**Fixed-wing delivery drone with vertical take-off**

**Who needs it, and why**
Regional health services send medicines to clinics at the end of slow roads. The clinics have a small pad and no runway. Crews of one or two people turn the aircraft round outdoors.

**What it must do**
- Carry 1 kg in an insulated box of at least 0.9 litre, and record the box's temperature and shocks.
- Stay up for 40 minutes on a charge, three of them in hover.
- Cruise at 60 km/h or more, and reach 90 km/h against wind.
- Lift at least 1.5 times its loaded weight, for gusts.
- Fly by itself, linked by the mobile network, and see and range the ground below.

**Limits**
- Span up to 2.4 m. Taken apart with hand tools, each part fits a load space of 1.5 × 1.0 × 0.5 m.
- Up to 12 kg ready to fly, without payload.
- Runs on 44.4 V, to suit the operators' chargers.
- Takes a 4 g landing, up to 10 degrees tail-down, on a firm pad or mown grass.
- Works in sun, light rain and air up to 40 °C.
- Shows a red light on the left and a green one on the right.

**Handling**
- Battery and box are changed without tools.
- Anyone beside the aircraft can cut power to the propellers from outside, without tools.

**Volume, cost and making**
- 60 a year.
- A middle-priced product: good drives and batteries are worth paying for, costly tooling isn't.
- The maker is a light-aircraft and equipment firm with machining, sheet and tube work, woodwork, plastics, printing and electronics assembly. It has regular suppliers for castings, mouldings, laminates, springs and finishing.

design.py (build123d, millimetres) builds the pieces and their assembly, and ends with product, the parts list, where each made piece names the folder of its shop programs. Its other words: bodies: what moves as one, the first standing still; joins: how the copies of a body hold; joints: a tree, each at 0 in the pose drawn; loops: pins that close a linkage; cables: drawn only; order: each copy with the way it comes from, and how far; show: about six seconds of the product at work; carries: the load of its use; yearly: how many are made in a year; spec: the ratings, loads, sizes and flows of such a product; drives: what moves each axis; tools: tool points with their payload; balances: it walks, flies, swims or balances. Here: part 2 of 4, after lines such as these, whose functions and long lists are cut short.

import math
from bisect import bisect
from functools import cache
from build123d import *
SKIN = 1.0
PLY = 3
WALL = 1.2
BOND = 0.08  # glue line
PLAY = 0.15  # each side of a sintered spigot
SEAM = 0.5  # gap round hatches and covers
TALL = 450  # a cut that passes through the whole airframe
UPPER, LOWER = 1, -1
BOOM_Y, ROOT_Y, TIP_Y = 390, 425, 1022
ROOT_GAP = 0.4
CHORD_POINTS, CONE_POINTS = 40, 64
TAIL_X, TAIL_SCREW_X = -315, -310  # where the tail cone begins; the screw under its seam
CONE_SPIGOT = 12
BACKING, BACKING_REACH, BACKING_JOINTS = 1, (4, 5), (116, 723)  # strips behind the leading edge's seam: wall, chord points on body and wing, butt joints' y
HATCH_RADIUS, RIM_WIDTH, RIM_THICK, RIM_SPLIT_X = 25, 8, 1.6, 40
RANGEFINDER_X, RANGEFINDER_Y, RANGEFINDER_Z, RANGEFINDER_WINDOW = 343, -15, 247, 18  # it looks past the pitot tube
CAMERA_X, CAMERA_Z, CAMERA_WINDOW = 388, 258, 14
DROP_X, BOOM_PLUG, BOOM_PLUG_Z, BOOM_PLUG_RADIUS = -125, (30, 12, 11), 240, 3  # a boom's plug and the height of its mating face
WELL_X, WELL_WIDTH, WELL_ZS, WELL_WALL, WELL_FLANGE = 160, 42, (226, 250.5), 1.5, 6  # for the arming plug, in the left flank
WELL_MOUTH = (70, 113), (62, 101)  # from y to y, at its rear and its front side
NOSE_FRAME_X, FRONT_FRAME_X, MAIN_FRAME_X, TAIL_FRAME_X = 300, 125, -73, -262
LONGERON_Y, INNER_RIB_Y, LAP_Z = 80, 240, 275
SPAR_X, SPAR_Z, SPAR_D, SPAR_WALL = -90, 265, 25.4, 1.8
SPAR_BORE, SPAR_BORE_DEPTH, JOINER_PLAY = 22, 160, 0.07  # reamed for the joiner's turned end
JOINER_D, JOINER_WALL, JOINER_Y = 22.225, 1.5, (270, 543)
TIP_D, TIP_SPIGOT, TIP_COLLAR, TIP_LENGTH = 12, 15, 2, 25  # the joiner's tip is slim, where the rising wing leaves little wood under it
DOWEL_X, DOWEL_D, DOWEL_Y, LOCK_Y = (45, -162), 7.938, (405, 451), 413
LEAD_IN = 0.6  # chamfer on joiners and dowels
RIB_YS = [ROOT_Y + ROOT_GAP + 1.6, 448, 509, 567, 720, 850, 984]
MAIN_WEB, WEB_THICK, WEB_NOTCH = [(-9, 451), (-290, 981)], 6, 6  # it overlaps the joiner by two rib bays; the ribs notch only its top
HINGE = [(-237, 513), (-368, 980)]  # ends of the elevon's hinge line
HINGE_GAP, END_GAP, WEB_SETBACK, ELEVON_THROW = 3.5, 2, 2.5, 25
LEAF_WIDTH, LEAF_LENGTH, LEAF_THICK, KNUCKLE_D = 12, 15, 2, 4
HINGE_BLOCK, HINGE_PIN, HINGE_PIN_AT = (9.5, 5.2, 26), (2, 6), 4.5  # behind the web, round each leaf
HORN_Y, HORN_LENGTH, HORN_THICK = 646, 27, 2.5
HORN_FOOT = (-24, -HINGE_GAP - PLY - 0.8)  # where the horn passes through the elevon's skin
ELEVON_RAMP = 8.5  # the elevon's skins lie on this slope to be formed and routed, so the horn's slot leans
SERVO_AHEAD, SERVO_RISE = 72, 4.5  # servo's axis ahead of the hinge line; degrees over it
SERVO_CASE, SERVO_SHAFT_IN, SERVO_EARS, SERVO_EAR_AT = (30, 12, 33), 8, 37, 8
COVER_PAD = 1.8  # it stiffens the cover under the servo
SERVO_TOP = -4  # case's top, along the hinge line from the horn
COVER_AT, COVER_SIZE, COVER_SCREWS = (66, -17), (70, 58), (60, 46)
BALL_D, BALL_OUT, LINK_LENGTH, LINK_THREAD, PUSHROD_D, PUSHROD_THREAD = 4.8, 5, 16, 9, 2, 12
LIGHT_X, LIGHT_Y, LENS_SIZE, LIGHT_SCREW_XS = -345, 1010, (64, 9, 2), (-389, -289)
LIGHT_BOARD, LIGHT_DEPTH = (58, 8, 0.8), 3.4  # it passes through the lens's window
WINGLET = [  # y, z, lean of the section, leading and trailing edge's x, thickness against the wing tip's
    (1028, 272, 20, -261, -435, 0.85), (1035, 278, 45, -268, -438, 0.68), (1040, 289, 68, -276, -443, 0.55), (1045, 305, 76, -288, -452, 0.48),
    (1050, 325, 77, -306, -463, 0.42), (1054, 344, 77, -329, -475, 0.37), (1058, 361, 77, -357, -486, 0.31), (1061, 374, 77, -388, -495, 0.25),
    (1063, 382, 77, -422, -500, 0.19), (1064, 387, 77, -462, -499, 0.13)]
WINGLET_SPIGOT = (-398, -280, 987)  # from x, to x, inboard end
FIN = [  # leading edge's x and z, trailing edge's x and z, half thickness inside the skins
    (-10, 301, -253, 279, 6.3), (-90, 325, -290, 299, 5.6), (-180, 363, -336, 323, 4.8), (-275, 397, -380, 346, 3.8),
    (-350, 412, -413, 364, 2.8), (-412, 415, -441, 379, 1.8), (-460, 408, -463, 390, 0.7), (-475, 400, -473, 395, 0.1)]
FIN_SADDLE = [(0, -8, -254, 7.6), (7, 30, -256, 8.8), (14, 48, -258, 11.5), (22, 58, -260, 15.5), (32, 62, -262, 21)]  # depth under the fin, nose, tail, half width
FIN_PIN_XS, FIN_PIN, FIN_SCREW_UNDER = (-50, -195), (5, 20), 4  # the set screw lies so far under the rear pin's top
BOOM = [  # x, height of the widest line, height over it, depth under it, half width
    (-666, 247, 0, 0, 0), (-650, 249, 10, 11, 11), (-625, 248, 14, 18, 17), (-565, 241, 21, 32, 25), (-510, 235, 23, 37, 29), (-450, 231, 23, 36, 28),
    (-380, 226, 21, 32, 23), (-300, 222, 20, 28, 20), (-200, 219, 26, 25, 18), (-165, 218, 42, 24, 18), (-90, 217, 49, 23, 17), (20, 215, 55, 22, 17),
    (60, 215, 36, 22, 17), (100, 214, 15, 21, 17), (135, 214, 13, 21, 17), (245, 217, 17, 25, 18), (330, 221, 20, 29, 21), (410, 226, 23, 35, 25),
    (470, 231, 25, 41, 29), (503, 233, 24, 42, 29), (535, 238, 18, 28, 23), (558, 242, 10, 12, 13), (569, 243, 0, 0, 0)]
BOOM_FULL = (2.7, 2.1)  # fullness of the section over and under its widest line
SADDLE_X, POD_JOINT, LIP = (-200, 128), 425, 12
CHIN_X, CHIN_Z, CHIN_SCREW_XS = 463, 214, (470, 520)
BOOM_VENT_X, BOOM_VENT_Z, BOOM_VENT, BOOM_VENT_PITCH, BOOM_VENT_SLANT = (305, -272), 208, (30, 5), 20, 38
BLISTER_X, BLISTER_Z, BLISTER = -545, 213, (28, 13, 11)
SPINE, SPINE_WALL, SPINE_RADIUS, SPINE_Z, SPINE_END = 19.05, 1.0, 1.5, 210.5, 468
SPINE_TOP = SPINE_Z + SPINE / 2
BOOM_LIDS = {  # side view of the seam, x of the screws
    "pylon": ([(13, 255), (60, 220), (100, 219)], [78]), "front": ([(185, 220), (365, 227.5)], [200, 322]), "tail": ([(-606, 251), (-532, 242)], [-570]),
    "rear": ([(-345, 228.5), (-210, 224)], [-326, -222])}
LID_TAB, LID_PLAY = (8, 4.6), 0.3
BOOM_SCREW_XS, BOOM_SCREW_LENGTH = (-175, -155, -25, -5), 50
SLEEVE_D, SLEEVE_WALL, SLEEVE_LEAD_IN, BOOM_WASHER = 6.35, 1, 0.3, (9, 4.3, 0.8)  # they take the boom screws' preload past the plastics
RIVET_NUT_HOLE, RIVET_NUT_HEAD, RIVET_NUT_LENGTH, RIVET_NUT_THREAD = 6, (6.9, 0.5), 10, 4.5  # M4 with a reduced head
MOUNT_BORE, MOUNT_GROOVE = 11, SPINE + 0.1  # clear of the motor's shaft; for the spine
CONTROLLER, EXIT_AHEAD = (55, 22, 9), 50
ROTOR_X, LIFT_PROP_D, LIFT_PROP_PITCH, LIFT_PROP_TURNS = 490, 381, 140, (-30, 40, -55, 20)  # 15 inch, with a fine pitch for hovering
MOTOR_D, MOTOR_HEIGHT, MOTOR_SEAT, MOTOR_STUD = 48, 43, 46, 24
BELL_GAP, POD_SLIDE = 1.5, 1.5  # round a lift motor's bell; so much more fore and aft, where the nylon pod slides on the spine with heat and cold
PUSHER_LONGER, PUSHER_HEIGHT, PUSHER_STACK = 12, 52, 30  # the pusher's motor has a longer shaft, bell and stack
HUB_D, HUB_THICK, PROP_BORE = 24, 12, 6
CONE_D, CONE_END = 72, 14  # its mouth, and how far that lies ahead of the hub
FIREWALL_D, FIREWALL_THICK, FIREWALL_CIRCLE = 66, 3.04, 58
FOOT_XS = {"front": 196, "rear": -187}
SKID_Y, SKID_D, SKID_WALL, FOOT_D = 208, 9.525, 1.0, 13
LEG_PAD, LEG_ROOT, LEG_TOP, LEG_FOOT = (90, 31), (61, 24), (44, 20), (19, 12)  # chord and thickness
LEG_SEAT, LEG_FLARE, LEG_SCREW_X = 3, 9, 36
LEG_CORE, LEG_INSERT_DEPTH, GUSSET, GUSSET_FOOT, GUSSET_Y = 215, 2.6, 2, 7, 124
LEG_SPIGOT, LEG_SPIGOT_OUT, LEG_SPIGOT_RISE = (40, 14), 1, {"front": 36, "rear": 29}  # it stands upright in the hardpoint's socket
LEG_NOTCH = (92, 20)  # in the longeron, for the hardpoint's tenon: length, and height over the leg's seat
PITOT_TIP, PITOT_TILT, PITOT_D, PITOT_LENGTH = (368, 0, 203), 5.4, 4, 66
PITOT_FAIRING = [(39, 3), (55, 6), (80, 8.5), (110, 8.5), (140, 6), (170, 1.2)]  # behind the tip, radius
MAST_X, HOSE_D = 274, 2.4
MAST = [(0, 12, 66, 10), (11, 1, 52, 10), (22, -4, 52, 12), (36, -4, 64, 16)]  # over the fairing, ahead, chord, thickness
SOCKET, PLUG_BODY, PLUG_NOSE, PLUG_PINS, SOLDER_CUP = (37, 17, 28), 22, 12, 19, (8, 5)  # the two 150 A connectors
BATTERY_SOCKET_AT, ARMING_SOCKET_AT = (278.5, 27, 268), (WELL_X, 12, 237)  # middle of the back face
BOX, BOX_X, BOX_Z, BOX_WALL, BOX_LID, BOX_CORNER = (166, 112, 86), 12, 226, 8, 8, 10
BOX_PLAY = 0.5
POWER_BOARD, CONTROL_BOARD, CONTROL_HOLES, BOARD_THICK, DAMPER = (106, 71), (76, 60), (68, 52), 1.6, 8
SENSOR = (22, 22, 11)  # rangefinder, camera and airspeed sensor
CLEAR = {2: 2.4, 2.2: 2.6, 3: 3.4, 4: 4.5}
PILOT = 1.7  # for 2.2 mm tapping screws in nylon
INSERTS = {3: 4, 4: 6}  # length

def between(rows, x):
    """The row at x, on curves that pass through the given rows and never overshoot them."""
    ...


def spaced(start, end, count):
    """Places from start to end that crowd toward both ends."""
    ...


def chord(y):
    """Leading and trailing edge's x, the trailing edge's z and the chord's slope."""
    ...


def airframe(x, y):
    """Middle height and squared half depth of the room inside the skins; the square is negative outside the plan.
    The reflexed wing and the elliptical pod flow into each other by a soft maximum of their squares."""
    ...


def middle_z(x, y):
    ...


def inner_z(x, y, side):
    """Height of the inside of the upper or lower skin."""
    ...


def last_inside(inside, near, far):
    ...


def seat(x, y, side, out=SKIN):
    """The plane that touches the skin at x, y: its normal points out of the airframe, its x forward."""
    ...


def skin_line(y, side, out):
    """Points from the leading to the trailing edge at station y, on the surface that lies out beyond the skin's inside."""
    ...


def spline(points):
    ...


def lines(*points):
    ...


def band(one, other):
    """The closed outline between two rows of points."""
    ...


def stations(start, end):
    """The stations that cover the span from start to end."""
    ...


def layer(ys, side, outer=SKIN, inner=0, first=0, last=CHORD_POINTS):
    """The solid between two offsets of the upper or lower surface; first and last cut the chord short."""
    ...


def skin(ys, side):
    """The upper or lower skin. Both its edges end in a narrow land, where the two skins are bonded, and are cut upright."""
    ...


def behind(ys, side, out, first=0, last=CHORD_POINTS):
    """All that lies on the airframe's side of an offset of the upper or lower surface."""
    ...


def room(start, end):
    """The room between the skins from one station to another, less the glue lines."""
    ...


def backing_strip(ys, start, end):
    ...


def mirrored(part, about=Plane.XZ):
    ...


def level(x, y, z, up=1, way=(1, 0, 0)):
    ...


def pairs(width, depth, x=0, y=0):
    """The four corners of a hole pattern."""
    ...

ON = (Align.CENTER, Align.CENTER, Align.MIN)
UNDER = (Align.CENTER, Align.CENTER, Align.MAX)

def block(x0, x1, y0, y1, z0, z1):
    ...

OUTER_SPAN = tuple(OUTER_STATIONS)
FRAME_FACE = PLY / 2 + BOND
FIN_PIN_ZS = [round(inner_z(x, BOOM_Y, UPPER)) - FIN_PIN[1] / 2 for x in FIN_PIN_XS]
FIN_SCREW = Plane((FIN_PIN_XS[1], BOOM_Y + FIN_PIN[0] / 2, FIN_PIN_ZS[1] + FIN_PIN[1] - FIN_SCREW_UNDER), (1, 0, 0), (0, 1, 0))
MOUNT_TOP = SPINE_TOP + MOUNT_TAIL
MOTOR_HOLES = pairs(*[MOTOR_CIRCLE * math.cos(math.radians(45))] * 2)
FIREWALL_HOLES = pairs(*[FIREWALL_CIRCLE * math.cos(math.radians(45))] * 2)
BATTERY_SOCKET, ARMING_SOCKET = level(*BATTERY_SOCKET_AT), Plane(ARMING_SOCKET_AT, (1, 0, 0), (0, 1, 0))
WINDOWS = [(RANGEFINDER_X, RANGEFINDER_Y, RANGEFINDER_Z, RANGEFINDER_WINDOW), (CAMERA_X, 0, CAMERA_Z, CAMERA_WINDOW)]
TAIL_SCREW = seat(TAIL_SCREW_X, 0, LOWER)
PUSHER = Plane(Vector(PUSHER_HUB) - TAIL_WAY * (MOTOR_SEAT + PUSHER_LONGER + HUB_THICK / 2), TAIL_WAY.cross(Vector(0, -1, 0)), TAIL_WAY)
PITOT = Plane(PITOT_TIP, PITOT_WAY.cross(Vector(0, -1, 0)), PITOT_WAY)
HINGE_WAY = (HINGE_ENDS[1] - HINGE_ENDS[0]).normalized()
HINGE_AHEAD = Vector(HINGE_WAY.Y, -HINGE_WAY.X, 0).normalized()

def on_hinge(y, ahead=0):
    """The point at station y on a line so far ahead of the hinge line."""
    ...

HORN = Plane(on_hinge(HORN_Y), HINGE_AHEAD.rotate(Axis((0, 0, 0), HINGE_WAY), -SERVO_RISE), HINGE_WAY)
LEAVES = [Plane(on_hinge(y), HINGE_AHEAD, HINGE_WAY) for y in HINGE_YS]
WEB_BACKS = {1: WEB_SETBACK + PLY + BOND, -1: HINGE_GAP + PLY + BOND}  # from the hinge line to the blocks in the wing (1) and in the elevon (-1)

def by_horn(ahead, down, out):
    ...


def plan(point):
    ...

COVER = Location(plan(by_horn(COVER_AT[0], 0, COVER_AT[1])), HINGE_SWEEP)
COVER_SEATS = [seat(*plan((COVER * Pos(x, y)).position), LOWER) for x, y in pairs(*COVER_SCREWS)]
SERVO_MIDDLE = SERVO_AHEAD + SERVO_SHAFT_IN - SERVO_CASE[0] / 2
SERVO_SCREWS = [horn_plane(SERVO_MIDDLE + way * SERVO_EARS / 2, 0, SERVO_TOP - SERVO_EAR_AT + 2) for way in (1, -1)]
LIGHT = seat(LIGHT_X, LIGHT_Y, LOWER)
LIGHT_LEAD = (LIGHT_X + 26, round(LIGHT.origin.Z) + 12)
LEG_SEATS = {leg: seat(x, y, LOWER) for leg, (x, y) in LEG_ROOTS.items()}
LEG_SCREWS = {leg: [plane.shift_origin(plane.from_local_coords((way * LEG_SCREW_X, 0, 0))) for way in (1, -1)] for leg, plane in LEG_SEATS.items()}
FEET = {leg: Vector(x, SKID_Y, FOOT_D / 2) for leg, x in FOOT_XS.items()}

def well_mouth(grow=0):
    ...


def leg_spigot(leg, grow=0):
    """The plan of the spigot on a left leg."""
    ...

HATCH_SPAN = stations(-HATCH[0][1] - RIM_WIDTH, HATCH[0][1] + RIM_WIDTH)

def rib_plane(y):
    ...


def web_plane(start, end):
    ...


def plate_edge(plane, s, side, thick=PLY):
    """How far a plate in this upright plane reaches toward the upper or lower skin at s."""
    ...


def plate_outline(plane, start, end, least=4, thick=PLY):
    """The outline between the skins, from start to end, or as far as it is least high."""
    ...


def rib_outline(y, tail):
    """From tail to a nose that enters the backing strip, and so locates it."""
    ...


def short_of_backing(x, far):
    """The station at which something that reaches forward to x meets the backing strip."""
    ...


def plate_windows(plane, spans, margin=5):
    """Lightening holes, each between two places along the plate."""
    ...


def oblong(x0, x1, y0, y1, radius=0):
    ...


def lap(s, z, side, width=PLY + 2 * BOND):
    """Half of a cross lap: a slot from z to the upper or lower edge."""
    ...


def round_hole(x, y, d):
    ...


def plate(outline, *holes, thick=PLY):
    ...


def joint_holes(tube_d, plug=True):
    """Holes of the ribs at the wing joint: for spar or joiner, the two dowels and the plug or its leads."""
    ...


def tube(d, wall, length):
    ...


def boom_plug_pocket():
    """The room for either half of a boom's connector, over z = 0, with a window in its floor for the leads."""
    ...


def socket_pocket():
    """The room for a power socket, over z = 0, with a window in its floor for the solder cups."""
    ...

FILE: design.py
def make_arming_well():
    """The arming plug lies in it, open to the outside; a finger hooks the plug's loop from below."""
    (x, y, z), (wide, thick, long), (floor, roof) = ARMING_SOCKET_AT, SOCKET, WELL_ZS
    half, out = WELL_WIDTH / 2, WELL_MOUTH[0][1] + 2 * WELL_FLANGE
    span = stations(y, out)
    with BuildPart() as flange:
        extrude(well_mouth(WELL_FLANGE), TALL, dir=(0, 0, 1))
        add(layer(span, LOWER, SKIN, -BOND - RIM_THICK, 1, CHORD_POINTS - 3), mode=Mode.INTERSECT)
    with BuildPart() as well:
        add(block(x - half - WELL_WALL, x + half + WELL_WALL, y + long - WELL_WALL, out, floor - WELL_WALL, roof + WELL_WALL))
        add(block(x - wide / 2 - WELL_WALL, x + wide / 2 + WELL_WALL, y - WELL_WALL, y + long, z - thick / 2 - WELL_WALL, z + thick / 2 + WELL_WALL))
        add(flange.part)
        add(behind(span, LOWER, -BOND), mode=Mode.INTERSECT)
        add(block(x - half, x + half, y + long, out, floor, roof), mode=Mode.SUBTRACT)
        with Locations(ARMING_SOCKET):
            add(socket_pocket(), mode=Mode.SUBTRACT)
    return well.part


def make_box_stop():
    face, z = FRONT_FRAME_X - FRAME_FACE, BOX_Z + 33
    with BuildPart() as stop:
        add(block(face - 2, face, -10, 10, z - 11, z + 13))
        add(block(BOX_X + BOX[0] / 2 + BOX_PLAY, face, -7, 7, z - 3, z + 3))
    return stop.part


def make_sensor_bracket():
    with BuildPart() as bracket:
        add(block(RANGEFINDER_X + 10, CAMERA_X - 10, -9, -6, 0, RANGEFINDER_Z + 6) - block(0, RANGEFINDER_X + 12, -10, 0, RANGEFINDER_Z, TALL))
        for x, y, z, d in WINDOWS:
            with BuildSketch():
                with Locations((x, y)):
                    RectangleRounded(SENSOR[0] + 2, SENSOR[1] + 2, 3)
                    Circle(d / 2, mode=Mode.SUBTRACT)
            extrude(amount=z)
        add(behind(HATCH_SPAN, LOWER, -BOND), mode=Mode.INTERSECT)
    return bracket.part


def tail_section(x, out):
    """The outline of the centre body across x, so far outside the skins' inside."""
    z = middle_z(x, 0)
    inside = lambda y, height: airframe(x, y)[1] > (height - middle_z(x, y)) ** 2
    points = []
    for k in range(CONE_POINTS):
        sin, cos = math.sin(k * math.tau / CONE_POINTS), math.cos(k * math.tau / CONE_POINTS)
        r = last_inside(lambda r: inside(r * sin, z + r * cos), 10, 100) + out
        points.append(Vector(x, r * sin, z + r * cos))
    return points


def hoop(points):
    """A closed outline through points that begin at the top or bottom, as two halves."""
    half = len(points) // 2
    way = (points[1] - points[-1]) / 2, (points[half + 1] - points[half - 1]) / 2
    return Wire([Edge.make_spline(part, ways, parameters=list(range(half + 1)), scale=False)
                 for part, ways in ((points[:half + 1], way), (points[half:] + points[:1], way[::-1]))])


def cone_body(inset, past=0):
    mouth = PUSHER.offset(MOTOR_SEAT + PUSHER_LONGER + HUB_THICK / 2 - CONE_END + past)
    rear = [mouth.from_local_coords(Vector(CONE_D / 2 - inset, 0, 0).rotate(Axis.Z, k * 360 / CONE_POINTS)) for k in range(CONE_POINTS)]
    front = tail_section(TAIL_X - BOND, SKIN - inset)
    return Solid.make_loft([hoop(front), hoop(rear)], ruled=True)


def cone_spigot(inset, start, end):
    """The centre body's tail from start to end ahead of the cone's seam, so far inside the skins."""
    return Solid.make_loft([hoop(tail_section(TAIL_X + x, -inset)) for x in spaced(start, end, 3)])


def make_tail_cone():
    face = PUSHER.offset(-FIREWALL_THICK)
    with BuildPart() as bulkhead:
        with BuildSketch(face):
            Circle(CONE_D)
            Circle(CONE_D / 2 - 3, mode=Mode.SUBTRACT)  # for leads and cooling air
            with Locations(*pairs(*[CONE_D * 0.68] * 2)):
                Circle(11.5)
        extrude(amount=-3)
        with Locations(face), Locations(*FIREWALL_HOLES):
            Cylinder(4.5, 7, align=UNDER)
            Cylinder(2, 8, align=UNDER, mode=Mode.SUBTRACT)
        add(cone_spigot(1, -3, CONE_SPIGOT + 4), mode=Mode.INTERSECT)
    with BuildPart() as cone:
        add(cone_body(0))
        add(cone_spigot(PLAY + 0.03, -2, CONE_SPIGOT + 1) & block(TAIL_X - 1, TAIL_X + CONE_SPIGOT, -90, 90, 0, TALL))
        add([cone_body(1.5, 0.1) - block(TAIL_X - 3, 0, -90, 90, 0, TALL), cone_spigot(PLAY + 1.8, -3.5, CONE_SPIGOT + 2)], mode=Mode.SUBTRACT)
        add(bulkhead.part)
        with Locations(face):
            Cylinder(CONE_D / 2 - 1.4, 80, align=ON, mode=Mode.SUBTRACT)
        with Locations(TAIL_SCREW.offset(-SKIN - 0.6)):
            Cylinder(3, 5.5, align=UNDER)
        with Locations(TAIL_SCREW):
            Cylinder(PILOT / 2, 8, align=UNDER, mode=Mode.SUBTRACT)
    return cone.part


def make_firewall():
    with BuildPart() as firewall:
        with BuildSketch() as cross:
            Circle(FIREWALL_D / 2)
            with PolarLocations(FIREWALL_D / 2, 4):
                Circle(14, mode=Mode.SUBTRACT)
            fillet([v for v in cross.vertices() if abs(v.X) > 1 and abs(v.Y) > 1], 2)
            Circle(MOUNT_BORE / 2, mode=Mode.SUBTRACT)
            with Locations(*MOTOR_HOLES, *FIREWALL_HOLES):
                Circle(CLEAR[3] / 2, mode=Mode.SUBTRACT)
        extrude(amount=FIREWALL_THICK)
    return firewall.part


def oval(plane, length, width):
    return hoop([plane.from_local_coords((length / 2 * math.sin(k * math.pi / 12), width / 2 * math.cos(k * math.pi / 12), 0)) for k in range(24)])


def make_pitot_mast():
    foot = PITOT.origin.Z - (PITOT.origin.X - MAST_X) * math.tan(math.radians(PITOT_TILT))
    (start, _), (end, _) = PITOT_FAIRING[0], PITOT_FAIRING[-1]
    with BuildPart() as mast:
        with BuildSketch(Plane(PITOT.origin, PITOT.z_dir, PITOT.y_dir)):
            with BuildLine():
                outside = Spline(*PITOT_FAIRING)
                Polyline(outside @ 1, (end, 0), (start, 0), outside @ 0)
            make_face()
        revolve(axis=Axis(PITOT.origin, PITOT.z_dir))
        rows = [(rise, *between(MAST, rise)) for rise in range(0, MAST[-1][0] + 1, 4)]
        add(Solid.make_loft([oval(level(MAST_X + ahead, 0, foot + rise), long, thick) for rise, ahead, long, thick in rows]))
        add(behind(HATCH_SPAN, LOWER, SKIN + BOND), mode=Mode.SUBTRACT)
        with Locations(PITOT):
            Cylinder(PITOT_D / 2 + BOND, PITOT_LENGTH, align=ON, mode=Mode.SUBTRACT)
            with Locations((0, 0, PITOT_LENGTH)):
                Cylinder(3.3, PITOT.origin.X - MAST_X - PITOT_LENGTH + 4, align=ON, mode=Mode.SUBTRACT)  # way for the two hoses
        with BuildSketch(Plane.XY.offset(foot)):
            with Locations((MAST_X + 3, 0)):
                SlotOverall(14, 6.4)
        extrude(amount=40, mode=Mode.SUBTRACT)
    return mast.part


# ---------------------------------------------------------------- Landing gear

def leg_way(leg):
    return (FEET[leg] - LEG_SEATS[leg].origin).normalized()


def leg_core(leg):
    """The plane at the upper end of a leg's core; its normal points to the foot."""
    return Plane(LEG_SEATS[leg].origin + leg_way(leg) * 4, z_dir=leg_way(leg))


@cache
def left_leg(leg):
    root, way = LEG_SEATS[leg], leg_way(leg)
    length = (FEET[leg] - root.origin).length

    def section(s, inset=0):
        """So far down the leg: it leaves the belly square, and its flare dies away."""
        turned, flare = math.tanh((max(s, 0) / 30) ** 2), 1 - math.tanh((s - LEG_SEAT) / LEG_FLARE)
        normal = root.z_dir * (1 - turned) + way * turned
        ahead = root.x_dir * (1 - turned) + Vector(1, 0, 0) * turned
        long, thick = (top + (foot - top) * s / length + (wide - top) * flare for wide, top, foot in zip(LEG_ROOT, LEG_TOP, LEG_FOOT))
        return oval(Plane(root.origin + normal * s, normal.cross(ahead).cross(normal), normal), long - 4 * inset, thick - 2 * inset)

    toward = 1 if leg == "rear" else -1
    with BuildPart() as spigot:  # it takes the splay moment into the hardpoint; the screws only keep it in
        extrude(leg_spigot(leg), root.origin.Z + LEG_SPIGOT_RISE[leg], dir=(0, 0, 1))
        chamfer(spigot.faces().sort_by(Axis.Z)[-1].edges(), 1)
        split(bisect_by=root.offset(LEG_SEAT - SEAM), keep=Keep.BOTTOM)
    with BuildPart() as strut:
        add(Solid.make_loft([section(-12 + (length + 11) * (16 ** (k / 35) - 1) / 15) for k in range(36)]))
        with BuildSketch(root.offset(LEG_SEAT)):
            Ellipse(LEG_PAD[0] / 2, LEG_PAD[1] / 2)
        extrude(amount=-11)
        add(behind(stations(root.origin.Y - 22, root.origin.Y + 22), LOWER, SKIN + BOND), mode=Mode.SUBTRACT)
        add(spigot.part)
        with BuildSketch(Plane(FEET[leg], (toward, 0, 0), (0, 1, 0))):
            with Locations((3, 0)):
                RectangleRounded(28, FOOT_D, FOOT_D / 2 - 0.5)
            split(bisect_by=Plane.XZ)
        revolve(axis=Axis(FEET[leg], (1, 0, 0)))
        add(Solid.make_loft([section(s, 1.6) for s in range(24, 151, 14)]), mode=Mode.SUBTRACT)
        with Locations(leg_core(leg).offset(-50)):
            Cylinder(SKID_D / 2 + BOND, LEG_CORE + 50, align=ON, mode=Mode.SUBTRACT)
        with Locations(Plane(FEET[leg] + Vector(toward * 2, 0, 0), z_dir=(toward, 0, 0))):
            Cylinder(SKID_D / 2 + BOND, 30, align=ON, mode=Mode.SUBTRACT)
        with Locations(*LEG_SCREWS[leg]):
            Cylinder(CLEAR[4] / 2, 12, mode=Mode.SUBTRACT)
    return strut.part


def make_front_left_leg():
    return left_leg("front")


def make_front_right_leg():
    return mirrored(left_leg("front"))


def make_rear_left_leg():
    return left_leg("rear")


def make_rear_right_leg():
    return mirrored(left_leg("rear"))

@cache
def left_leg_hardpoint(leg):
    """A socket for the leg's spigot; its roof and a gusset over each screw take the leg's moment to the longeron and to both skins."""
    root, face, deep = LEG_SEATS[leg], LONGERON_Y + FRAME_FACE, LEG_INSERT_DEPTH + INSERTS[4]
    (x, y, z), (long, high) = root.origin, LEG_NOTCH
    roof, xs = z + LEG_SPIGOT_RISE[leg] + SEAM, [round(screw.offset(-deep / 2).origin.X) for screw in LEG_SCREWS[leg]]
    with BuildPart() as gussets:
        for plane in (Plane.YZ.offset(at) for at in xs):
            end = last_inside(lambda y: airframe(plane.origin.X, y)[1] > 12 ** 2, face, short_of_backing(plane.origin.X + GUSSET_FOOT, GUSSET_Y))
            under_skin = lambda cut, depth, stop=end: [Vector(y, plate_edge(cut, y, UPPER, 0) - depth) for y in spaced(face, stop, 12)]
            top = under_skin(plane, GUSSET / 2, end - SEAM)
            with BuildSketch(plane):
                add(Face(Wire([spline(top), *lines(top[-1], Vector(top[-1].X, 0), Vector(face, 0), top[0])])))
            extrude(amount=GUSSET / 2, both=True)
            cuts = [plane.offset(along) for along in spaced(-GUSSET_FOOT / 2, GUSSET_FOOT / 2, 2)]
            add(Solid.make_loft([cut.from_local_coords(band(under_skin(cut, 0), under_skin(cut, GUSSET))) for cut in cuts]))  # the foot that is bonded to the upper skin
    with BuildPart() as hardpoint:
        with BuildSketch(root.offset(4)):
            SlotCenterToCenter(2 * LEG_SCREW_X, 16)
        extrude(amount=-deep - 6)
        add(gussets.part)
        extrude(leg_spigot(leg, PLAY + GUSSET), roof + GUSSET, dir=(0, 0, 1))
        add(block(*xs, face, y + LEG_SPIGOT[1] / 4, roof, roof + GUSSET))
        add(block(*xs, face, face + GUSSET, z + high - 4, roof))
        add(block(x - long / 2 + BOND, x + long / 2 - BOND, LONGERON_Y - PLY / 2, face + GUSSET, z + high - 4, z + high - BOND))  # tenon
        add(block(x - long / 2, x + long / 2, 0, face, z + high - BOND, TALL), mode=Mode.SUBTRACT)
        add(behind(stations(y - 22, GUSSET_Y + 2), LOWER, -BOND), mode=Mode.INTERSECT)
        extrude(leg_spigot(leg, PLAY), roof, dir=(0, 0, 1), mode=Mode.SUBTRACT)
        with Locations(*LEG_SCREWS[leg]):
            Cylinder(2.5, 2 * (deep + 1.5), mode=Mode.SUBTRACT)
    return hardpoint.part


def make_front_left_leg_hardpoint():
    return left_leg_hardpoint("front")


def make_front_right_leg_hardpoint():
    return mirrored(left_leg_hardpoint("front"))


def make_rear_left_leg_hardpoint():
    return left_leg_hardpoint("rear")


def make_rear_right_leg_hardpoint():
    return mirrored(left_leg_hardpoint("rear"))


SKID_LENGTH = FOOT_XS["front"] - FOOT_XS["rear"] - 4


def make_skid():
    return tube(SKID_D, SKID_WALL, SKID_LENGTH)


def make_leg_core():
    return tube(SKID_D, SKID_WALL, LEG_CORE)


# ---------------------------------------------------------------- Outer wings

def elevon_outline(ahead, grow):
    """The plan behind a line so far ahead of the hinge line, between the elevon's ends."""
    inner, outer = on_hinge(HINGE[0][1] - grow, ahead), on_hinge(HINGE[1][1] + grow, ahead)
    with BuildSketch() as outline:
        Polygon(plan(inner), plan(outer), (outer.X - 100, outer.Y), (inner.X - 100, inner.Y), align=None)
        fillet(outline.vertices(), 2)
    return outline.sketch


def cover_outline(grow=0):
    with BuildSketch() as outline:
        with Locations(COVER):
            RectangleRounded(COVER_SIZE[0] + 2 * grow, COVER_SIZE[1] + 2 * grow, 5 + grow)
    return outline.sketch


def wing_openings(side):
    with BuildSketch() as openings:
        add(elevon_outline(0, END_GAP))
        if side == LOWER:
            add(cover_outline(SEAM))
            with Locations(plan(LIGHT.origin)):
                SlotOverall(LENS_SIZE[0] + 4 * BOND, LENS_SIZE[1] + 2 * BOND)
            with Locations(*[(x, LIGHT_Y) for x in LIGHT_SCREW_XS]):
                Circle(CLEAR[2.2] / 2 + 0.1)
    return openings.sketch


@cache
def left_wing_skin(side):
    with BuildPart() as shell:
        add(skin(OUTER_SPAN, side))
        extrude(wing_openings(side), TALL, dir=(0, 0, 1), mode=Mode.SUBTRACT)
    return shell.part


def make_upper_left_wing_skin():
    return left_wing_skin(UPPER)


def make_upper_right_wing_skin():
    return mirrored(left_wing_skin(UPPER))


def make_lower_left_wing_skin():
    return left_wing_skin(LOWER)


def make_lower_right_wing_skin():
    return mirrored(left_wing_skin(LOWER))


@cache
def make_inner_left_wing_strip():
    return backing_strip(OUTER_SPAN, OUTER_SPAN[0], BACKING_JOINTS[1])


def make_inner_right_wing_strip():
    return mirrored(make_inner_left_wing_strip())


@cache
def make_outer_left_wing_strip():
    return backing_strip(OUTER_SPAN, BACKING_JOINTS[1], TIP_Y)


def make_outer_right_wing_strip():
    return mirrored(make_outer_left_wing_strip())


def main_web_x(y):
    (x0, y0), (x1, y1) = MAIN_WEB
    return x0 + (x1 - x0) * (y - y0) / (y1 - y0)


MAIN_WEB_PLANE = web_plane(*MAIN_WEB)
REAR_WEB_ENDS = [plan(on_hinge(y, WEB_SETBACK + PLY / 2)) for y in (RIB_YS[2] + 2.1, RIB_YS[6] - 2.1)]
REAR_WEB_PLANE = web_plane(*REAR_WEB_ENDS)
ELEVON_WEB_ENDS = [plan(on_hinge(y, -HINGE_GAP - PLY / 2)) for y in (HINGE[0][1] + 0.6, HINGE[1][1] - 0.6)]
ELEVON_WEB_PLANE = web_plane(*ELEVON_WEB_ENDS)
RIB_LAP, WEB_LAP = ((crossing + own * abs(MAIN_WEB_PLANE.x_dir.X)) / MAIN_WEB_PLANE.x_dir.Y + 2 * BOND for crossing, own in ((WEB_THICK, PLY), (PLY, WEB_THICK)))


def wing_rib(y, holes, spans, to_web=False):
    """A rib from the leading edge to the trailing edge, or to the rear web where the elevon lies behind it."""
    tail = on_hinge(y - PLY / 2, WEB_BACKS[1]).X if to_web else chord(y)[1]
    return plate(rib_outline(y, tail), *holes, *([plate_windows(rib_plane(y), spans, 4)] if spans else []))


def joiner_hole(d=JOINER_D):
    return round_hole(SPAR_X, SPAR_Z, d + 2 * BOND)


def notch_z(y):
    return round(inner_z(main_web_x(y), y, UPPER)) - WEB_NOTCH


def web_lap(y):
    return lap(main_web_x(y), notch_z(y) + BOND, LOWER, RIB_LAP)


def make_root_rib():
    return wing_rib(RIB_YS[0], joint_holes(JOINER_D), [])


def make_dowel_rib():
    return wing_rib(RIB_YS[1], joint_holes(JOINER_D, False), [(-68, -24), (6, 32)])


def make_elevon_rib():
    return wing_rib(RIB_YS[2], [joiner_hole(), web_lap(RIB_YS[2])], [(-210, -168), (-160, -112), (-28, 4)])


def make_joiner_rib():
    return wing_rib(RIB_YS[3], [joiner_hole(TIP_D), web_lap(RIB_YS[3])], [(-220, -178), (-170, -112), (-58, -28)], True)


def make_servo_rib():
    return wing_rib(RIB_YS[4], [web_lap(RIB_YS[4])], [(-268, -225), (-218, -164), (-140, -110)], True)


def make_outer_rib():
    return wing_rib(RIB_YS[5], [web_lap(RIB_YS[5])], [(-300, -233), (-209, -182)], True)


def make_tip_rib():
    return wing_rib(RIB_YS[6], [], [(-345, -300)])


def along(plane, y):
    """How far along an upright plane station y lies."""
    return (y - plane.origin.Y) / plane.x_dir.Y


def make_main_web():
    plane = MAIN_WEB_PLANE
    laps = [lap(along(plane, y), notch_z(y), UPPER, WEB_LAP) for y in RIB_YS[2:6]]
    windows = plate_windows(plane, [(s, s + 48) for s in (175, 238, 324, 386, 470, 532)], 9)
    return plate(plate_outline(plane, 0, along(plane, MAIN_WEB[1][1]), thick=WEB_THICK), *laps, windows, thick=WEB_THICK)


@cache
def make_left_joiner_block():
    """It is bonded round the joiner's end and against the main web, two ribs and both skins, so that the web's load goes straight to the joiner."""
    inboard, outboard, step, back = RIB_YS[2] + FRAME_FACE, RIB_YS[3] - FRAME_FACE, JOINER_Y[1] + TIP_COLLAR + SEAM, SPAR_X - JOINER_D / 2 - 4
    at_web = lambda y, wall=0: (main_web_x(y) - (WEB_THICK / 2 + BOND + wall) / MAIN_WEB_PLANE.x_dir.Y, y)
    with BuildPart() as box:
        with BuildSketch():
            Polygon((back, inboard), at_web(inboard), at_web(outboard), (back, outboard), align=None)
            for start, end in ((inboard + 2, step - 1), (step + 2, outboard - 2)):
                Polygon((back - 1, start), at_web(start, 2.5), at_web(end, 2.5), (back - 1, end), align=None, mode=Mode.SUBTRACT)
        extrude(amount=TALL)
        for grow, mode in ((1.6, Mode.ADD), (BOND, Mode.SUBTRACT)):
            with Locations(Plane((SPAR_X, inboard, SPAR_Z), z_dir=(0, 1, 0))):
                Cylinder(JOINER_D / 2 + grow, step - inboard, align=ON, mode=mode)
                Cylinder(TIP_D / 2 + grow, outboard - inboard, align=ON, mode=mode)
        add(room(inboard, outboard), mode=Mode.INTERSECT)
    return box.part


def make_right_joiner_block():
    return mirrored(make_left_joiner_block())


def leaf_slots(plane):
    """Slots for the hinges' leaves, long enough to slide them in along the chord."""
    places = [plane.to_local_coords(leaf.origin) for leaf in LEAVES]
    return [Pos(p.X, p.Y) * Rot(Z=math.degrees(math.asin(HINGE_WAY.Z))) * oblong(-LEAF_WIDTH / 2 - 5, LEAF_WIDTH / 2 + 5, -LEAF_THICK / 2 - BOND, LEAF_THICK / 2 + BOND) for p in places]


def make_rear_web():
    return plate(plate_outline(REAR_WEB_PLANE, 0, math.dist(*REAR_WEB_ENDS)), *leaf_slots(REAR_WEB_PLANE))


def make_elevon_web():
    return plate(plate_outline(ELEVON_WEB_PLANE, 0, math.dist(*ELEVON_WEB_ENDS)), *leaf_slots(ELEVON_WEB_PLANE))


def make_hinge_block():
    """It lies against the back of a web, at x = 0, and is wider than the web's slot; a pin goes through it and the hinge's leaf."""
    with BuildPart() as cleat:
        Box(*HINGE_BLOCK, align=(Align.MIN, Align.CENTER, Align.CENTER))
        Box(3 * HINGE_BLOCK[0], LEAF_THICK + 2 * BOND, LEAF_WIDTH + 2 * PLAY, mode=Mode.SUBTRACT)
        with Locations(Plane.XZ.shift_origin((HINGE_PIN_AT, 0, 0))):
            Cylinder(HINGE_PIN[0] / 2 + BOND, HINGE_PIN[1], mode=Mode.SUBTRACT)
    return cleat.part


ELEVON_RIB_YS = HINGE[0][1] + PLY / 2 + 0.2, HINGE[1][1] - PLY / 2 - 0.2


def elevon_end(y):
    return plate(plate_outline(rib_plane(y), chord(y)[1], on_hinge(y + PLY / 2, -HINGE_GAP - PLY - BOND).X, 3))


def make_inner_elevon_end():
    return elevon_end(ELEVON_RIB_YS[0])


def make_outer_elevon_end():
    return elevon_end(ELEVON_RIB_YS[1])


@cache
def left_elevon_skin(side):
    with BuildPart() as shell:
        add(skin(OUTER_SPAN, side))
        extrude(elevon_outline(-HINGE_GAP, 0), TALL, dir=(0, 0, 1), mode=Mode.INTERSECT)
        if side == LOWER:
            x, y = plan(by_horn(sum(HORN_FOOT) / 2, 4, 0))
            with BuildSketch(Plane((x, y, inner_z(x, y, LOWER) - SKIN / 2), HINGE_AHEAD, Vector(0, 0, 1).rotate(Axis((0, 0, 0), HINGE_AHEAD), -ELEVON_RAMP))):
                SlotOverall(HORN_FOOT[1] - HORN_FOOT[0] + 4.4, HORN_THICK + 0.9)
            extrude(amount=6, both=True, mode=Mode.SUBTRACT)
    return shell.part


def make_upper_left_elevon_skin():
    return left_elevon_skin(UPPER)


def make_upper_right_elevon_skin():
    return mirrored(left_elevon_skin(UPPER))


def make_lower_left_elevon_skin():
    return left_elevon_skin(LOWER)


def make_lower_right_elevon_skin():
    return mirrored(left_elevon_skin(LOWER))


@cache
def make_left_horn():
    back, front = HORN_FOOT
    with BuildPart() as horn:
        add(Location(HORN) * block(back - 8, front, -12, 12, -7, 7))  # bonded between the elevon's skins
        add(room(HORN_Y - 12, HORN_Y + 12), mode=Mode.INTERSECT)
        with BuildSketch(HORN):
            Polygon((back - 2, 0), (front, 0), (front, 8.5), (3.2, HORN_LENGTH - 2), (-2.6, HORN_LENGTH + 2.6), align=None)
            with Locations((0, HORN_LENGTH)):
                Circle(4)
                Circle(1.1, mode=Mode.SUBTRACT)
        extrude(amount=HORN_THICK / 2, both=True)
    return horn.part


def make_right_horn():
    return mirrored(make_left_horn())


SERVO_SPAN = stations(HORN_Y - 50, HORN_Y + 60)


@cache
def make_left_servo_frame():
    with BuildPart() as bosses:
        with Locations(*[screw.offset(-SKIN - 0.6) for screw in COVER_SEATS]):
            Cylinder(3, 6, align=UNDER)
    with BuildPart() as frame:
        with BuildSketch():
            add(cover_outline(6))
            add(cover_outline(-3.5), mode=Mode.SUBTRACT)
            with Locations(*[plan(screw.origin) for screw in COVER_SEATS]):
                Circle(4.5)
        extrude(amount=TALL)
        add(layer(SERVO_SPAN, LOWER, -BOND, -BOND - RIM_THICK, 6, CHORD_POINTS - 6), mode=Mode.INTERSECT)
        add(bosses.part)
        with Locations(*COVER_SEATS):
            Cylinder(PILOT / 2, 20, mode=Mode.SUBTRACT)
    return frame.part


def make_right_servo_frame():
    return mirrored(make_left_servo_frame())


@cache
def make_left_servo_cover():
    ear = SERVO_TOP - SERVO_EAR_AT
    with BuildPart() as posts:  # for the servo's ears
        for way in (1, -1):
            x = SERVO_MIDDLE + way * (SERVO_CASE[0] / 2 + 0.3)
            add(Location(HORN) * block(x, x + way * 6.5, -4, 20, ear - 7, ear))
        add(behind(SERVO_SPAN, LOWER, SKIN / 2), mode=Mode.INTERSECT)
    with BuildPart() as pad:
        with BuildSketch():
            add(cover_outline(-4.2))
            with Locations(*[plan(screw.origin) for screw in COVER_SEATS]):
                Circle(5.4, mode=Mode.SUBTRACT)
        extrude(amount=TALL)
        add(layer(SERVO_SPAN, LOWER, SKIN / 4, -COVER_PAD, 6, CHORD_POINTS - 6), mode=Mode.INTERSECT)
    with BuildPart() as cover:
        add(layer(SERVO_SPAN, LOWER, SKIN, 0, 6, CHORD_POINTS - 6))
        extrude(cover_outline(), TALL, dir=(0, 0, 1), mode=Mode.INTERSECT)
        add([pad.part, posts.part])
        with BuildSketch(Plane(by_horn(SERVO_AHEAD, 0, 0), HORN.x_dir, HORN.y_dir)):
            RectangleRounded(23, HORN_THICK + 2, 1.5)
        extrude(amount=20, mode=Mode.SUBTRACT)
        with Locations(*COVER_SEATS):
            Cylinder(CLEAR[2.2] / 2, 6, mode=Mode.SUBTRACT)
        with Locations(*SERVO_SCREWS):
            Cylinder(PILOT / 2, 10, align=UNDER, mode=Mode.SUBTRACT)
    return cover.part


def make_right_servo_cover():
    return mirrored(make_left_servo_cover())


JOINER_FIT = ROOT_Y + ROOT_GAP - JOINER_Y[0]


def make_joiner():
    with BuildPart() as joiner:
        add(tube(JOINER_D, JOINER_WALL, JOINER_Y[1] - JOINER_Y[0]))
        add(ring(JOINER_D + 1, SPAR_BORE - JOINER_PLAY, JOINER_FIT), mode=Mode.SUBTRACT)
        for end in (0, -1):
            chamfer(joiner.faces().sort_by(Axis.Z)[end].outer_wire().edges(), LEAD_IN)
    return joiner.part


TIP_SPIGOT_D = JOINER_D - 2 * JOINER_WALL - 2 * BOND


def make_joiner_tip():
    with BuildPart() as tip:
        Cylinder(TIP_SPIGOT_D / 2, TIP_SPIGOT, align=UNDER)
        Cylinder(JOINER_D / 2, TIP_COLLAR, align=ON)
        Cylinder(TIP_D / 2, TIP_COLLAR + TIP_LENGTH, align=ON)
        for end in (0, -1):
            chamfer(tip.faces().sort_by(Axis.Z)[end].edges(), LEAD_IN)
    return tip.part


def make_wing_dowel():
    with BuildPart() as dowel:
        Cylinder(DOWEL_D / 2, DOWEL_Y[1] - DOWEL_Y[0], align=ON)
        chamfer(dowel.edges().filter_by(GeomType.CIRCLE), LEAD_IN)
        with Locations(Plane.YZ.shift_origin((0, 0, LOCK_Y - DOWEL_Y[0]))):
            Cylinder(1.5, 2 * DOWEL_D, mode=Mode.SUBTRACT)  # M3 for the lock screw
    return dowel.part


PUSHROD_LENGTH = SERVO_AHEAD - 2 * LINK_LENGTH + 2 * (LINK_THREAD - 2)


def make_pushrod():
    with BuildPart() as rod:
        Cylinder(PUSHROD_D / 2, PUSHROD_LENGTH, align=ON)  # M2 at both ends
    return rod.part


def winglet_section(row, hollow=False):
    """The wing tip's section, brought to a station of the winglet."""
    y, z, lean, nose, tail, thick = row
    sides = [skin_line(TIP_Y, side, SKIN) for side in (UPPER, LOWER)]
    front, back = sides[0][0], (sides[0][-1] + sides[1][-1]) / 2
    up, curves = Vector(0, 0, 1).rotate(Axis.X, lean), []
    for side, line in zip((UPPER, LOWER), sides):
        points = []
        for point in line:
            u = (front.X - point.X) / (front.X - back.X)
            height = (point.Z - back.Z) * thick + side * (1 - thick) * 0.6 * u - side * WALL * hollow
            points.append(Vector(nose + (tail - nose) * u, y, z) + up * height)
        curves.append(points[5:29] if hollow else points)
    if hollow:
        return band(*curves)
    curves[1][0] = curves[0][0]
    return Wire([spline(curves[0]), *lines(curves[0][-1], curves[1][-1]), spline(curves[1][::-1])])


@cache
def make_left_winglet():
    back, front, inboard = WINGLET_SPIGOT
    tip = [skin_line(TIP_Y, side, SKIN) for side in (UPPER, LOWER)]
    root = (TIP_Y + BOND, (tip[0][-1].Z + tip[1][-1].Z) / 2, 0, tip[0][0].X, tip[0][-1].X, 1)
    rows = [(k, *row) for k, row in enumerate([root, *WINGLET])]
    long, wide, thick = LIGHT_BOARD
    with BuildPart() as spigot:  # bonded and screwed between the skins; it carries the light's board
        with BuildSketch():
            add(oblong(back, front, inboard, TIP_Y + 1))
            add(oblong(back + 2, front - 2, inboard + 2, LIGHT_Y - 8, 2), mode=Mode.SUBTRACT)
            add(oblong(LIGHT_X - long / 2 + 5, LIGHT_X + long / 2, LIGHT_Y - wide / 2 + 1.2, LIGHT_Y + wide / 2 - 1.2, 2), mode=Mode.SUBTRACT)
        extrude(amount=TALL)
        add(room(inboard, TIP_Y), mode=Mode.INTERSECT)
        with BuildSketch(Plane.XY.offset(LIGHT.origin.Z + 9.5)):
            add(oblong(back + 2.2, front - 2.2, inboard + 2.2, TIP_Y - 1, 2))
        extrude(amount=30, mode=Mode.SUBTRACT)
        with Locations(LIGHT):
            Box(LENS_SIZE[0] + 0.8, LENS_SIZE[1] + 0.6, 2 * (LIGHT_DEPTH + thick + BOND), mode=Mode.SUBTRACT)
        with Locations(*[seat(x, LIGHT_Y, LOWER) for x in LIGHT_SCREW_XS]):
            Cylinder(PILOT / 2, 7.2, align=UNDER, mode=Mode.SUBTRACT)
    with BuildPart() as winglet:
        add(Solid.make_loft([winglet_section(between(rows, k * len(WINGLET) / 19)) for k in range(20)]))
        add(spigot.part)
        add(Solid.make_loft([winglet_section(between(rows, 0.8 + k * 0.46), True) for k in range(14)]), mode=Mode.SUBTRACT)
        with BuildSketch(rib_plane(inboard - 1)):  # for the light's lead, and to let the powder out
            with Locations(LIGHT_LEAD):
                SlotOverall(16, 5)
        extrude(amount=inboard - TIP_Y - 7, mode=Mode.SUBTRACT)
    return winglet.part


def make_right_winglet():
    return mirrored(make_left_winglet())


def make_lens():
    with BuildPart() as lens:
        with BuildSketch():
            SlotOverall(*LENS_SIZE[:2])
        extrude(amount=LENS_SIZE[2])
    return lens.part


def board(size, holes=(), thick=BOARD_THICK, radius=3):
    with BuildPart() as bare:
        with BuildSketch():
            RectangleRounded(*size, radius)
            if holes:
                with Locations(*holes):
                    Circle(1.6, mode=Mode.SUBTRACT)
        extrude(amount=thick)
    return bare.part


def make_light_board():
    return board(LIGHT_BOARD[:2], thick=LIGHT_BOARD[2], radius=1)


# ---------------------------------------------------------------- Fins: their halves lie flat, y the height over the floor

def fin_line(k, lift=0):
    """Points across the inside of a fin's half, at row k of FIN or between two rows."""
    x0, z0, x1, z1, half = between([(i, *row) for i, row in enumerate(FIN)], k)
    return [Vector(x0 + (x1 - x0) * u, z0 + (z1 - z0) * u, lift + half * 4 * u * (1 - u) * (1.3 - 0.6 * u)) for u in (i / 8 for i in range(9))]


FIN_ROWS = [k / 3 for k in range(3 * len(FIN) - 2)]


@cache
def make_right_fin_half():
    with BuildPart() as half:
        add(Solid.make_loft([band(fin_line(k, SKIN + BOND / 4), fin_line(k, BOND / 4)) for k in FIN_ROWS]))
    return half.part


def make_left_fin_half():
    return mirrored(make_right_fin_half(), Plane.XY)


FIN_ROOT_WAY = Vector(FIN[0][0] - FIN[0][2], 0, FIN[0][1] - FIN[0][3]).normalized()


def saddle_section(depth, inset=0):
    nose, tail, half = between(FIN_SADDLE, depth)
    height = lambda x: FIN[0][1] + (x - FIN[0][0]) * FIN_ROOT_WAY.Z / FIN_ROOT_WAY.X - depth - BOND
    xs = spaced(nose - 8 * inset, tail + 14 * inset, 12)
    widths = [1.1 + (half - 1.1 - inset) * 4 * u * (1 - u) * (1.3 - 0.6 * u) for u in spaced(0, 1, 12)]
    return band(*([Vector(x, BOOM_Y + way * wide, height(x)) for x, wide in zip(xs, widths)] for way in (1, -1)))


@cache
def make_left_fin_saddle():
    depths = [row[0] for row in FIN_SADDLE]
    with BuildPart() as tongue:  # bonded between the fin's halves
        add(Solid.make_loft([band(line, [Vector(p.X, p.Y, -p.Z) for p in line]) for line in (fin_line(k, -BOND)[1:-1] for k in (-0.3, 0, 0.5, 1))]))
        with BuildSketch(Plane.XY.offset(-10)):
            Polygon((-80, 293.5), (-190, 283.5), (-212, 303), (-102, 313), align=None)
        extrude(amount=20, mode=Mode.INTERSECT)
        add(block(-230, -60, 297, 330, -2.5, 2.5), mode=Mode.SUBTRACT)
    with BuildPart() as bosses:
        for x, z in zip(FIN_PIN_XS, FIN_PIN_ZS):
            top = FIN[0][1] + (x - FIN[0][0]) * FIN_ROOT_WAY.Z / FIN_ROOT_WAY.X - 1
            with Locations((x, BOOM_Y, top)):
                Cylinder(4.2, 30, align=UNDER)
        with Locations(FIN_SCREW):
            Cylinder(4, 5.5, align=ON)
    with BuildPart() as saddle:
        add(Solid.make_loft([saddle_section(depth) for depth in depths]))
        add(Solid.make_loft([saddle_section(depth, WALL * 1.3) for depth in (WALL, *depths[1:-1], depths[-1] + 1)]) & block(-250, 8, 0, TIP_Y, 0, TALL), mode=Mode.SUBTRACT)
        add(bosses.part)
        add(Location(rib_plane(BOOM_Y)) * tongue.part)
        add(behind(stations(BOOM_Y - 22, BOOM_Y + 22), UPPER, SKIN + BOND), mode=Mode.SUBTRACT)
        (front, rear), bore = [level(x, BOOM_Y, z + FIN_PIN[1] + SEAM) for x, z in zip(FIN_PIN_XS, FIN_PIN_ZS)], FIN_PIN[0] + 2 * PLAY
        with Locations(rear):
            Cylinder(bore / 2, 30, align=UNDER, mode=Mode.SUBTRACT)
        with BuildSketch(front):  # a slot takes up the error in the pins' distance
            SlotCenterToCenter(1, bore)
        extrude(amount=-30, mode=Mode.SUBTRACT)
        with Locations(FIN_SCREW):
            Cylinder(CLEAR[3] / 2, 4, mode=Mode.SUBTRACT)
            with Locations((0, 0, 1)):
                Cylinder(2, 20, align=ON, mode=Mode.SUBTRACT)
    return saddle.part


def make_right_fin_saddle():
    return mirrored(make_left_fin_saddle())


# ---------------------------------------------------------------- Booms: built about their own middle plane, y = 0

BOOM_SQUARES = [(x, z, over ** 2, under ** 2, half ** 2) for x, z, over, under, half in BOOM]


def boom_row(x, inset=0):
    """Widest line's height, top, bottom and half width at x, so far inside the surface."""
    def row(x):
        z, *squares = between(BOOM_SQUARES, x)
        over, under, half = (math.sqrt(max(square, 0)) for square in squares)
        return z, z + over, z - under, half
    here, before, after = row(x), row(x - 0.5), row(x + 0.5)
    return [here[0], *(size + way * inset * math.hypot(1, b - a) for size, a, b, way in zip(here[1:], before[1:], after[1:], (-1, 1, -1)))]


def boom_section(x, row):
    z, top, bottom, half = row
    points = []
    for k in range(24):
        sin, cos = math.sin(k * math.pi / 12), math.cos(k * math.pi / 12)
        full = BOOM_FULL[cos < 0]
        reach = (abs(sin) ** full + abs(cos) ** full) ** (-1 / full)
        points.append(Vector(x, half * sin * reach, z + (top - z if cos > 0 else z - bottom) * cos * reach))
    return hoop(points)


@cache
def boom_body(start, end, inset=0):
    """The boom's solid between two places; its sections crowd toward a tip."""
    count = 2 * max(9, round(abs(end - start) / 20)) + 1
    shares = [math.sin(math.pi / 2 * k / count) if abs(end) > ROTOR_X else k / count for k in range(count + 1)]
    return Solid.make_loft([boom_section(x, boom_row(x, inset)) for x in (start + (end - start) * share for share in shares)])


def boom_length(start, end, inset=0):
    """A length of the boom's middle, where it rises to the wing."""
    return boom_body(SADDLE_X[0] - 60, SADDLE_X[1] + 60, inset) & block(start, end, -50, 50, 0, TALL)


def joint_row(joint, way, inset):
    """The tightest section over the length of the lip that runs from a joint this way."""
    rows = [boom_row(joint + way * s, inset) for s in (0, LIP / 2, LIP + 1)]
    return rows[1][0], min(row[1] for row in rows), max(row[2] for row in rows), min(row[3] for row in rows)


def joint_prism(joint, way, inset, start, end):
    section = Face(boom_section(joint + way * start, joint_row(joint, way, inset)))
    return Solid.extrude(section, Vector(way * (end - start), 0, 0))


def joint_screws(joint, way):
    """Seats of the two screws that go through a socket's sides into the lip."""
    z, _, _, half = joint_row(joint, way, 0)
    return [Plane((joint + way * LIP / 2, side * (half - 0.2), z), (0, 0, 1), (0, side, 0)) for side in (1, -1)]

def lip(joint, way):
    """The spigot at an arm's end, with the bosses for its two screws."""
    with BuildPart() as spigot:
        add(joint_prism(joint, way, WALL + PLAY, -4, LIP))
        add(joint_prism(joint, way, 2 * WALL + PLAY, -5, LIP + 1), mode=Mode.SUBTRACT)
        with Locations(*[screw.offset(-WALL - 0.6) for screw in joint_screws(joint, way)]):
            Cylinder(2.6, 4.6, align=UNDER)
        with Locations(*joint_screws(joint, way)):
            Cylinder(PILOT / 2, 7, align=UNDER, mode=Mode.SUBTRACT)
    return spigot.part


def socket(joint, way):
    """What is cut from a saddle or pod for an arm's lip and its screws."""
    with BuildPart() as holes:
        with Locations(*joint_screws(joint, way)):
            Cylinder(2.4, 3, align=ON)
            Cylinder(CLEAR[2.2] / 2, 3, align=UNDER)
    return [joint_prism(joint, way, WALL, -1, LIP + 1.5), *holes.part.solids()]


def spine_room(start, end):
    return block(start, end, -SPINE / 2 - PLAY, SPINE / 2 + PLAY, SPINE_TOP - SPINE - SEAM, SPINE_TOP + BOND / 4)


def lid_room(name, gap=0):
    """All that lies over a lid's seam, less a gap at both ends."""
    (back, low), *bends, (front, high) = BOOM_LIDS[name][0]
    with BuildPart() as above:
        with BuildSketch(Plane.XZ):
            Polygon((back, low), *bends, (front, high), (front, TALL), (back, TALL), align=None)
            add(oblong(back + gap, front - gap, 0, TALL), mode=Mode.INTERSECT)
        extrude(amount=50, both=True)
    return above.part


def lid_screws(name):
    """Seats of a lid's screws, on the boom's widest line."""
    seats = []
    for x in BOOM_LIDS[name][1]:
        (z, _, _, half), taper = boom_row(x), boom_row(x + 0.5)[3] - boom_row(x - 0.5)[3]
        seats += [Plane((x, side * (half - 0.2), z), (0, 0, 1), (-taper, side, 0)) for side in (1, -1)]
    return seats


def lid_opening(name):
    """What is cut from a shell for its lid and the lid's screws."""
    with BuildPart() as holes:
        with Locations(*lid_screws(name)):
            Cylinder(2.4, 3, align=ON)
            Cylinder(CLEAR[2.2] / 2, 3, align=UNDER)
    return [lid_room(name), *holes.part.solids()]


def boom_lid(name, shell, inside):
    """The part of a shell over the seam, with a tab behind each screw."""
    with BuildPart() as tabs:
        with Locations(*[screw.offset(0.2 - WALL - LID_PLAY) for screw in lid_screws(name)]), Locations((-3, 0)):
            Box(40, *LID_TAB, align=(Align.MIN, Align.CENTER, Align.MAX))
        add(inside, mode=Mode.INTERSECT)
    with BuildPart() as lid:
        add(shell)
        add(lid_room(name, SEAM / 2), mode=Mode.INTERSECT)
        add(tabs.part)
        with Locations(*lid_screws(name)):
            Cylinder(PILOT / 2, 7, align=UNDER, mode=Mode.SUBTRACT)
    return lid.part


@cache
def whole_saddle():
    (back, front), (long, wide, high) = SADDLE_X, BOOM_PLUG
    floor = BOOM_PLUG_Z - high
    with BuildPart() as columns:  # they bear between spine and wing, and a shelf holds the boom's plug
        with BuildSketch():
            with Locations(*[(x, 0) for x in BOOM_SCREW_XS]):
                Rectangle(1.6, 60)
            with Locations((MAIN_FRAME_X, 0), (front - 24, 0)):
                Rectangle(WALL, 60)
        extrude(amount=TALL)
        with Locations(*[(x, 0, SPINE_TOP - 1) for x in BOOM_SCREW_XS]):
            Cylinder(6, 60, align=ON)
        with Locations((DROP_X, 0, floor - 2)):
            Box(long + 2 * WALL + 1, 60, 2, align=ON)
            Box(long + 2 * WALL + 1, wide + 2 * WALL + 1, 7, align=ON)
        add(boom_length(back + 2, front - 2, WALL / 2), mode=Mode.INTERSECT)
        with Locations((DROP_X, 0, floor)):
            add(boom_plug_pocket(), mode=Mode.SUBTRACT)
    with BuildPart() as saddle:
        add(boom_length(back, front))
        add(boom_length(back + LIP + 3, front - LIP - 3, WALL * 0.98), mode=Mode.SUBTRACT)
        add([joint_prism(joint, way, 2 * WALL + PLAY, LIP, LIP + 4) for joint, way in ((back, 1), (front, -1))], mode=Mode.SUBTRACT)
        add(columns.part)
        add(Pos(0, -BOOM_Y) * behind(stations(BOOM_Y - 22, BOOM_Y + 22), LOWER, SKIN + BOND), mode=Mode.SUBTRACT)
        add([*socket(back, 1), *socket(front, -1), spine_room(back, front)], mode=Mode.SUBTRACT)
        with Locations((back, 0, SPINE_TOP)):  # it slides over the rivet nuts' heads
            Box(2 * (BOOM_SCREW_XS[-1] + 7 - back), RIVET_NUT_HEAD[0] + 4 * PLAY, 2 * (RIVET_NUT_HEAD[1] + 2 * PLAY), mode=Mode.SUBTRACT)
        with Locations(*[(x, 0, SPINE_Z) for x in BOOM_SCREW_XS]):
            Cylinder(SLEEVE_D / 2 + PLAY, 80, align=ON, mode=Mode.SUBTRACT)
    return saddle.part


@cache
def make_left_boom_saddle():
    with BuildPart() as saddle:
        add(whole_saddle())
        add(lid_opening("pylon"), mode=Mode.SUBTRACT)
    return saddle.part


@cache
def make_left_pylon_cover():
    return boom_lid("pylon", whole_saddle(), boom_length(*SADDLE_X, WALL / 2))


def make_right_pylon_cover():
    return mirrored(make_left_pylon_cover())


def make_right_boom_saddle():
    return mirrored(make_left_boom_saddle())


ARM_LIDS = {1: "front", -1: "rear"}


def arm_inside(way):
    return boom_body(SADDLE_X[way > 0] + way, way * POD_JOINT - way, WALL / 2)


@cache
def whole_arm(way):
    """The front (1) or rear (-1) arm of the left boom, with its vents on the inboard side."""
    inner, outer = SADDLE_X[way > 0], way * POD_JOINT
    with BuildPart() as frames:  # they centre the arm on the spine
        add([block(inner + way * 2, inner + way * 3.5, -40, 40, 0, TALL), block(outer - way * 7, outer - way * 5.5, -40, 40, 0, TALL)])
        add(arm_inside(way), mode=Mode.INTERSECT)
        add(block(outer, outer - way * 9, -CONTROLLER[1] / 2 - 1, CONTROLLER[1] / 2 + 1, SPINE_TOP + 3, SPINE_TOP + CONTROLLER[2] + 7), mode=Mode.SUBTRACT)
    with BuildPart() as arm:
        add(boom_body(inner + way * 0.1, outer - way * 0.1))
        add(boom_body(inner + way * 4.5, outer - way * 4.5, WALL), mode=Mode.SUBTRACT)
        add([joint_prism(joint, toward, 2 * WALL + PLAY + 0.3, -5.2, 1) for joint, toward in ((inner, -way), (outer, way))], mode=Mode.SUBTRACT)
        add([frames.part, lip(inner, -way), lip(outer, way)])
        add(spine_room(inner - way * 20, outer + way * 20), mode=Mode.SUBTRACT)
        with BuildSketch(Plane.XZ.offset(5)):
            with Locations((BOOM_VENT_X[way < 0], BOOM_VENT_Z)), GridLocations(BOOM_VENT_PITCH, 0, 3, 1):
                SlotOverall(*BOOM_VENT, rotation=way * BOOM_VENT_SLANT)
        extrude(amount=30, mode=Mode.SUBTRACT)
    return arm.part


@cache
def left_arm(way):
    """Its lid lies over the motor controller and the ends of its leads."""
    with BuildPart() as arm:
        add(whole_arm(way))
        add(lid_opening(ARM_LIDS[way]), mode=Mode.SUBTRACT)
    return arm.part


def make_front_arm_lid():
    return boom_lid("front", whole_arm(1), arm_inside(1))


def make_rear_arm_lid():
    return boom_lid("rear", whole_arm(-1), arm_inside(-1))


def make_front_left_arm():
    return left_arm(1)


def make_front_right_arm():
    return mirrored(left_arm(1))


def make_rear_left_arm():
    return left_arm(-1)


def make_rear_right_arm():
    return mirrored(left_arm(-1))


def chin_screws(way):
    """Seats of the four screws of the cover under a motor."""
    seats = []
    for x in CHIN_SCREW_XS:
        z, _, bottom, half = boom_row(way * x)
        wide = half * (1 - ((z - CHIN_Z) / (z - bottom)) ** BOOM_FULL[1]) ** (1 / BOOM_FULL[1])
        seats += [level(way * x, side * round(wide - 4), CHIN_Z - 2, -1) for side in (1, -1)]
    return seats


def pod_inside(way):
    return boom_body(way * POD_JOINT + way, BOOM[-1 if way > 0 else 0][0] - way * 4, WALL / 2)


@cache
def whole_pod(way):
    joint, tip = way * POD_JOINT, BOOM[-1 if way > 0 else 0][0]
    with BuildPart() as bosses:
        with Locations(*[screw.offset(4) for screw in chin_screws(way)]):
            Cylinder(3.8, 12.5, align=UNDER)
        add(pod_inside(way), mode=Mode.INTERSECT)
    with BuildPart() as pod:
        add(boom_body(joint, tip - way * 0.6))
        if way < 0:
            add(Pos(BLISTER_X, 0, BLISTER_Z) * Rot(Y=13) * scale(Sphere(1, rotation=(0, 90, 0), mode=Mode.PRIVATE), BLISTER, mode=Mode.PRIVATE))
        add(boom_body(joint + way * (LIP + 1), tip - way * 8, WALL * 0.98), mode=Mode.SUBTRACT)
        add(socket(joint, way), mode=Mode.SUBTRACT)
        add(bosses.part)
    return pod.part


def motor_pod(way):
    with BuildPart() as pod:
        add(whole_pod(way))
        add(block(way * (CHIN_X - 0.3), way * 700, -40, 40, 0, CHIN_Z), mode=Mode.SUBTRACT)
        with BuildSketch(Plane.XY.offset(MOUNT_TOP)):
            with Locations((way * ROTOR_X, 0)):
                SlotCenterToCenter(2 * POD_SLIDE, MOTOR_D + 2 * BELL_GAP)
        extrude(amount=60, mode=Mode.SUBTRACT)
        with Locations(*chin_screws(way)):
            Cylinder(PILOT / 2, 12, align=UNDER, mode=Mode.SUBTRACT)
        if way < 0:
            add(lid_opening("tail"), mode=Mode.SUBTRACT)
    return pod.part
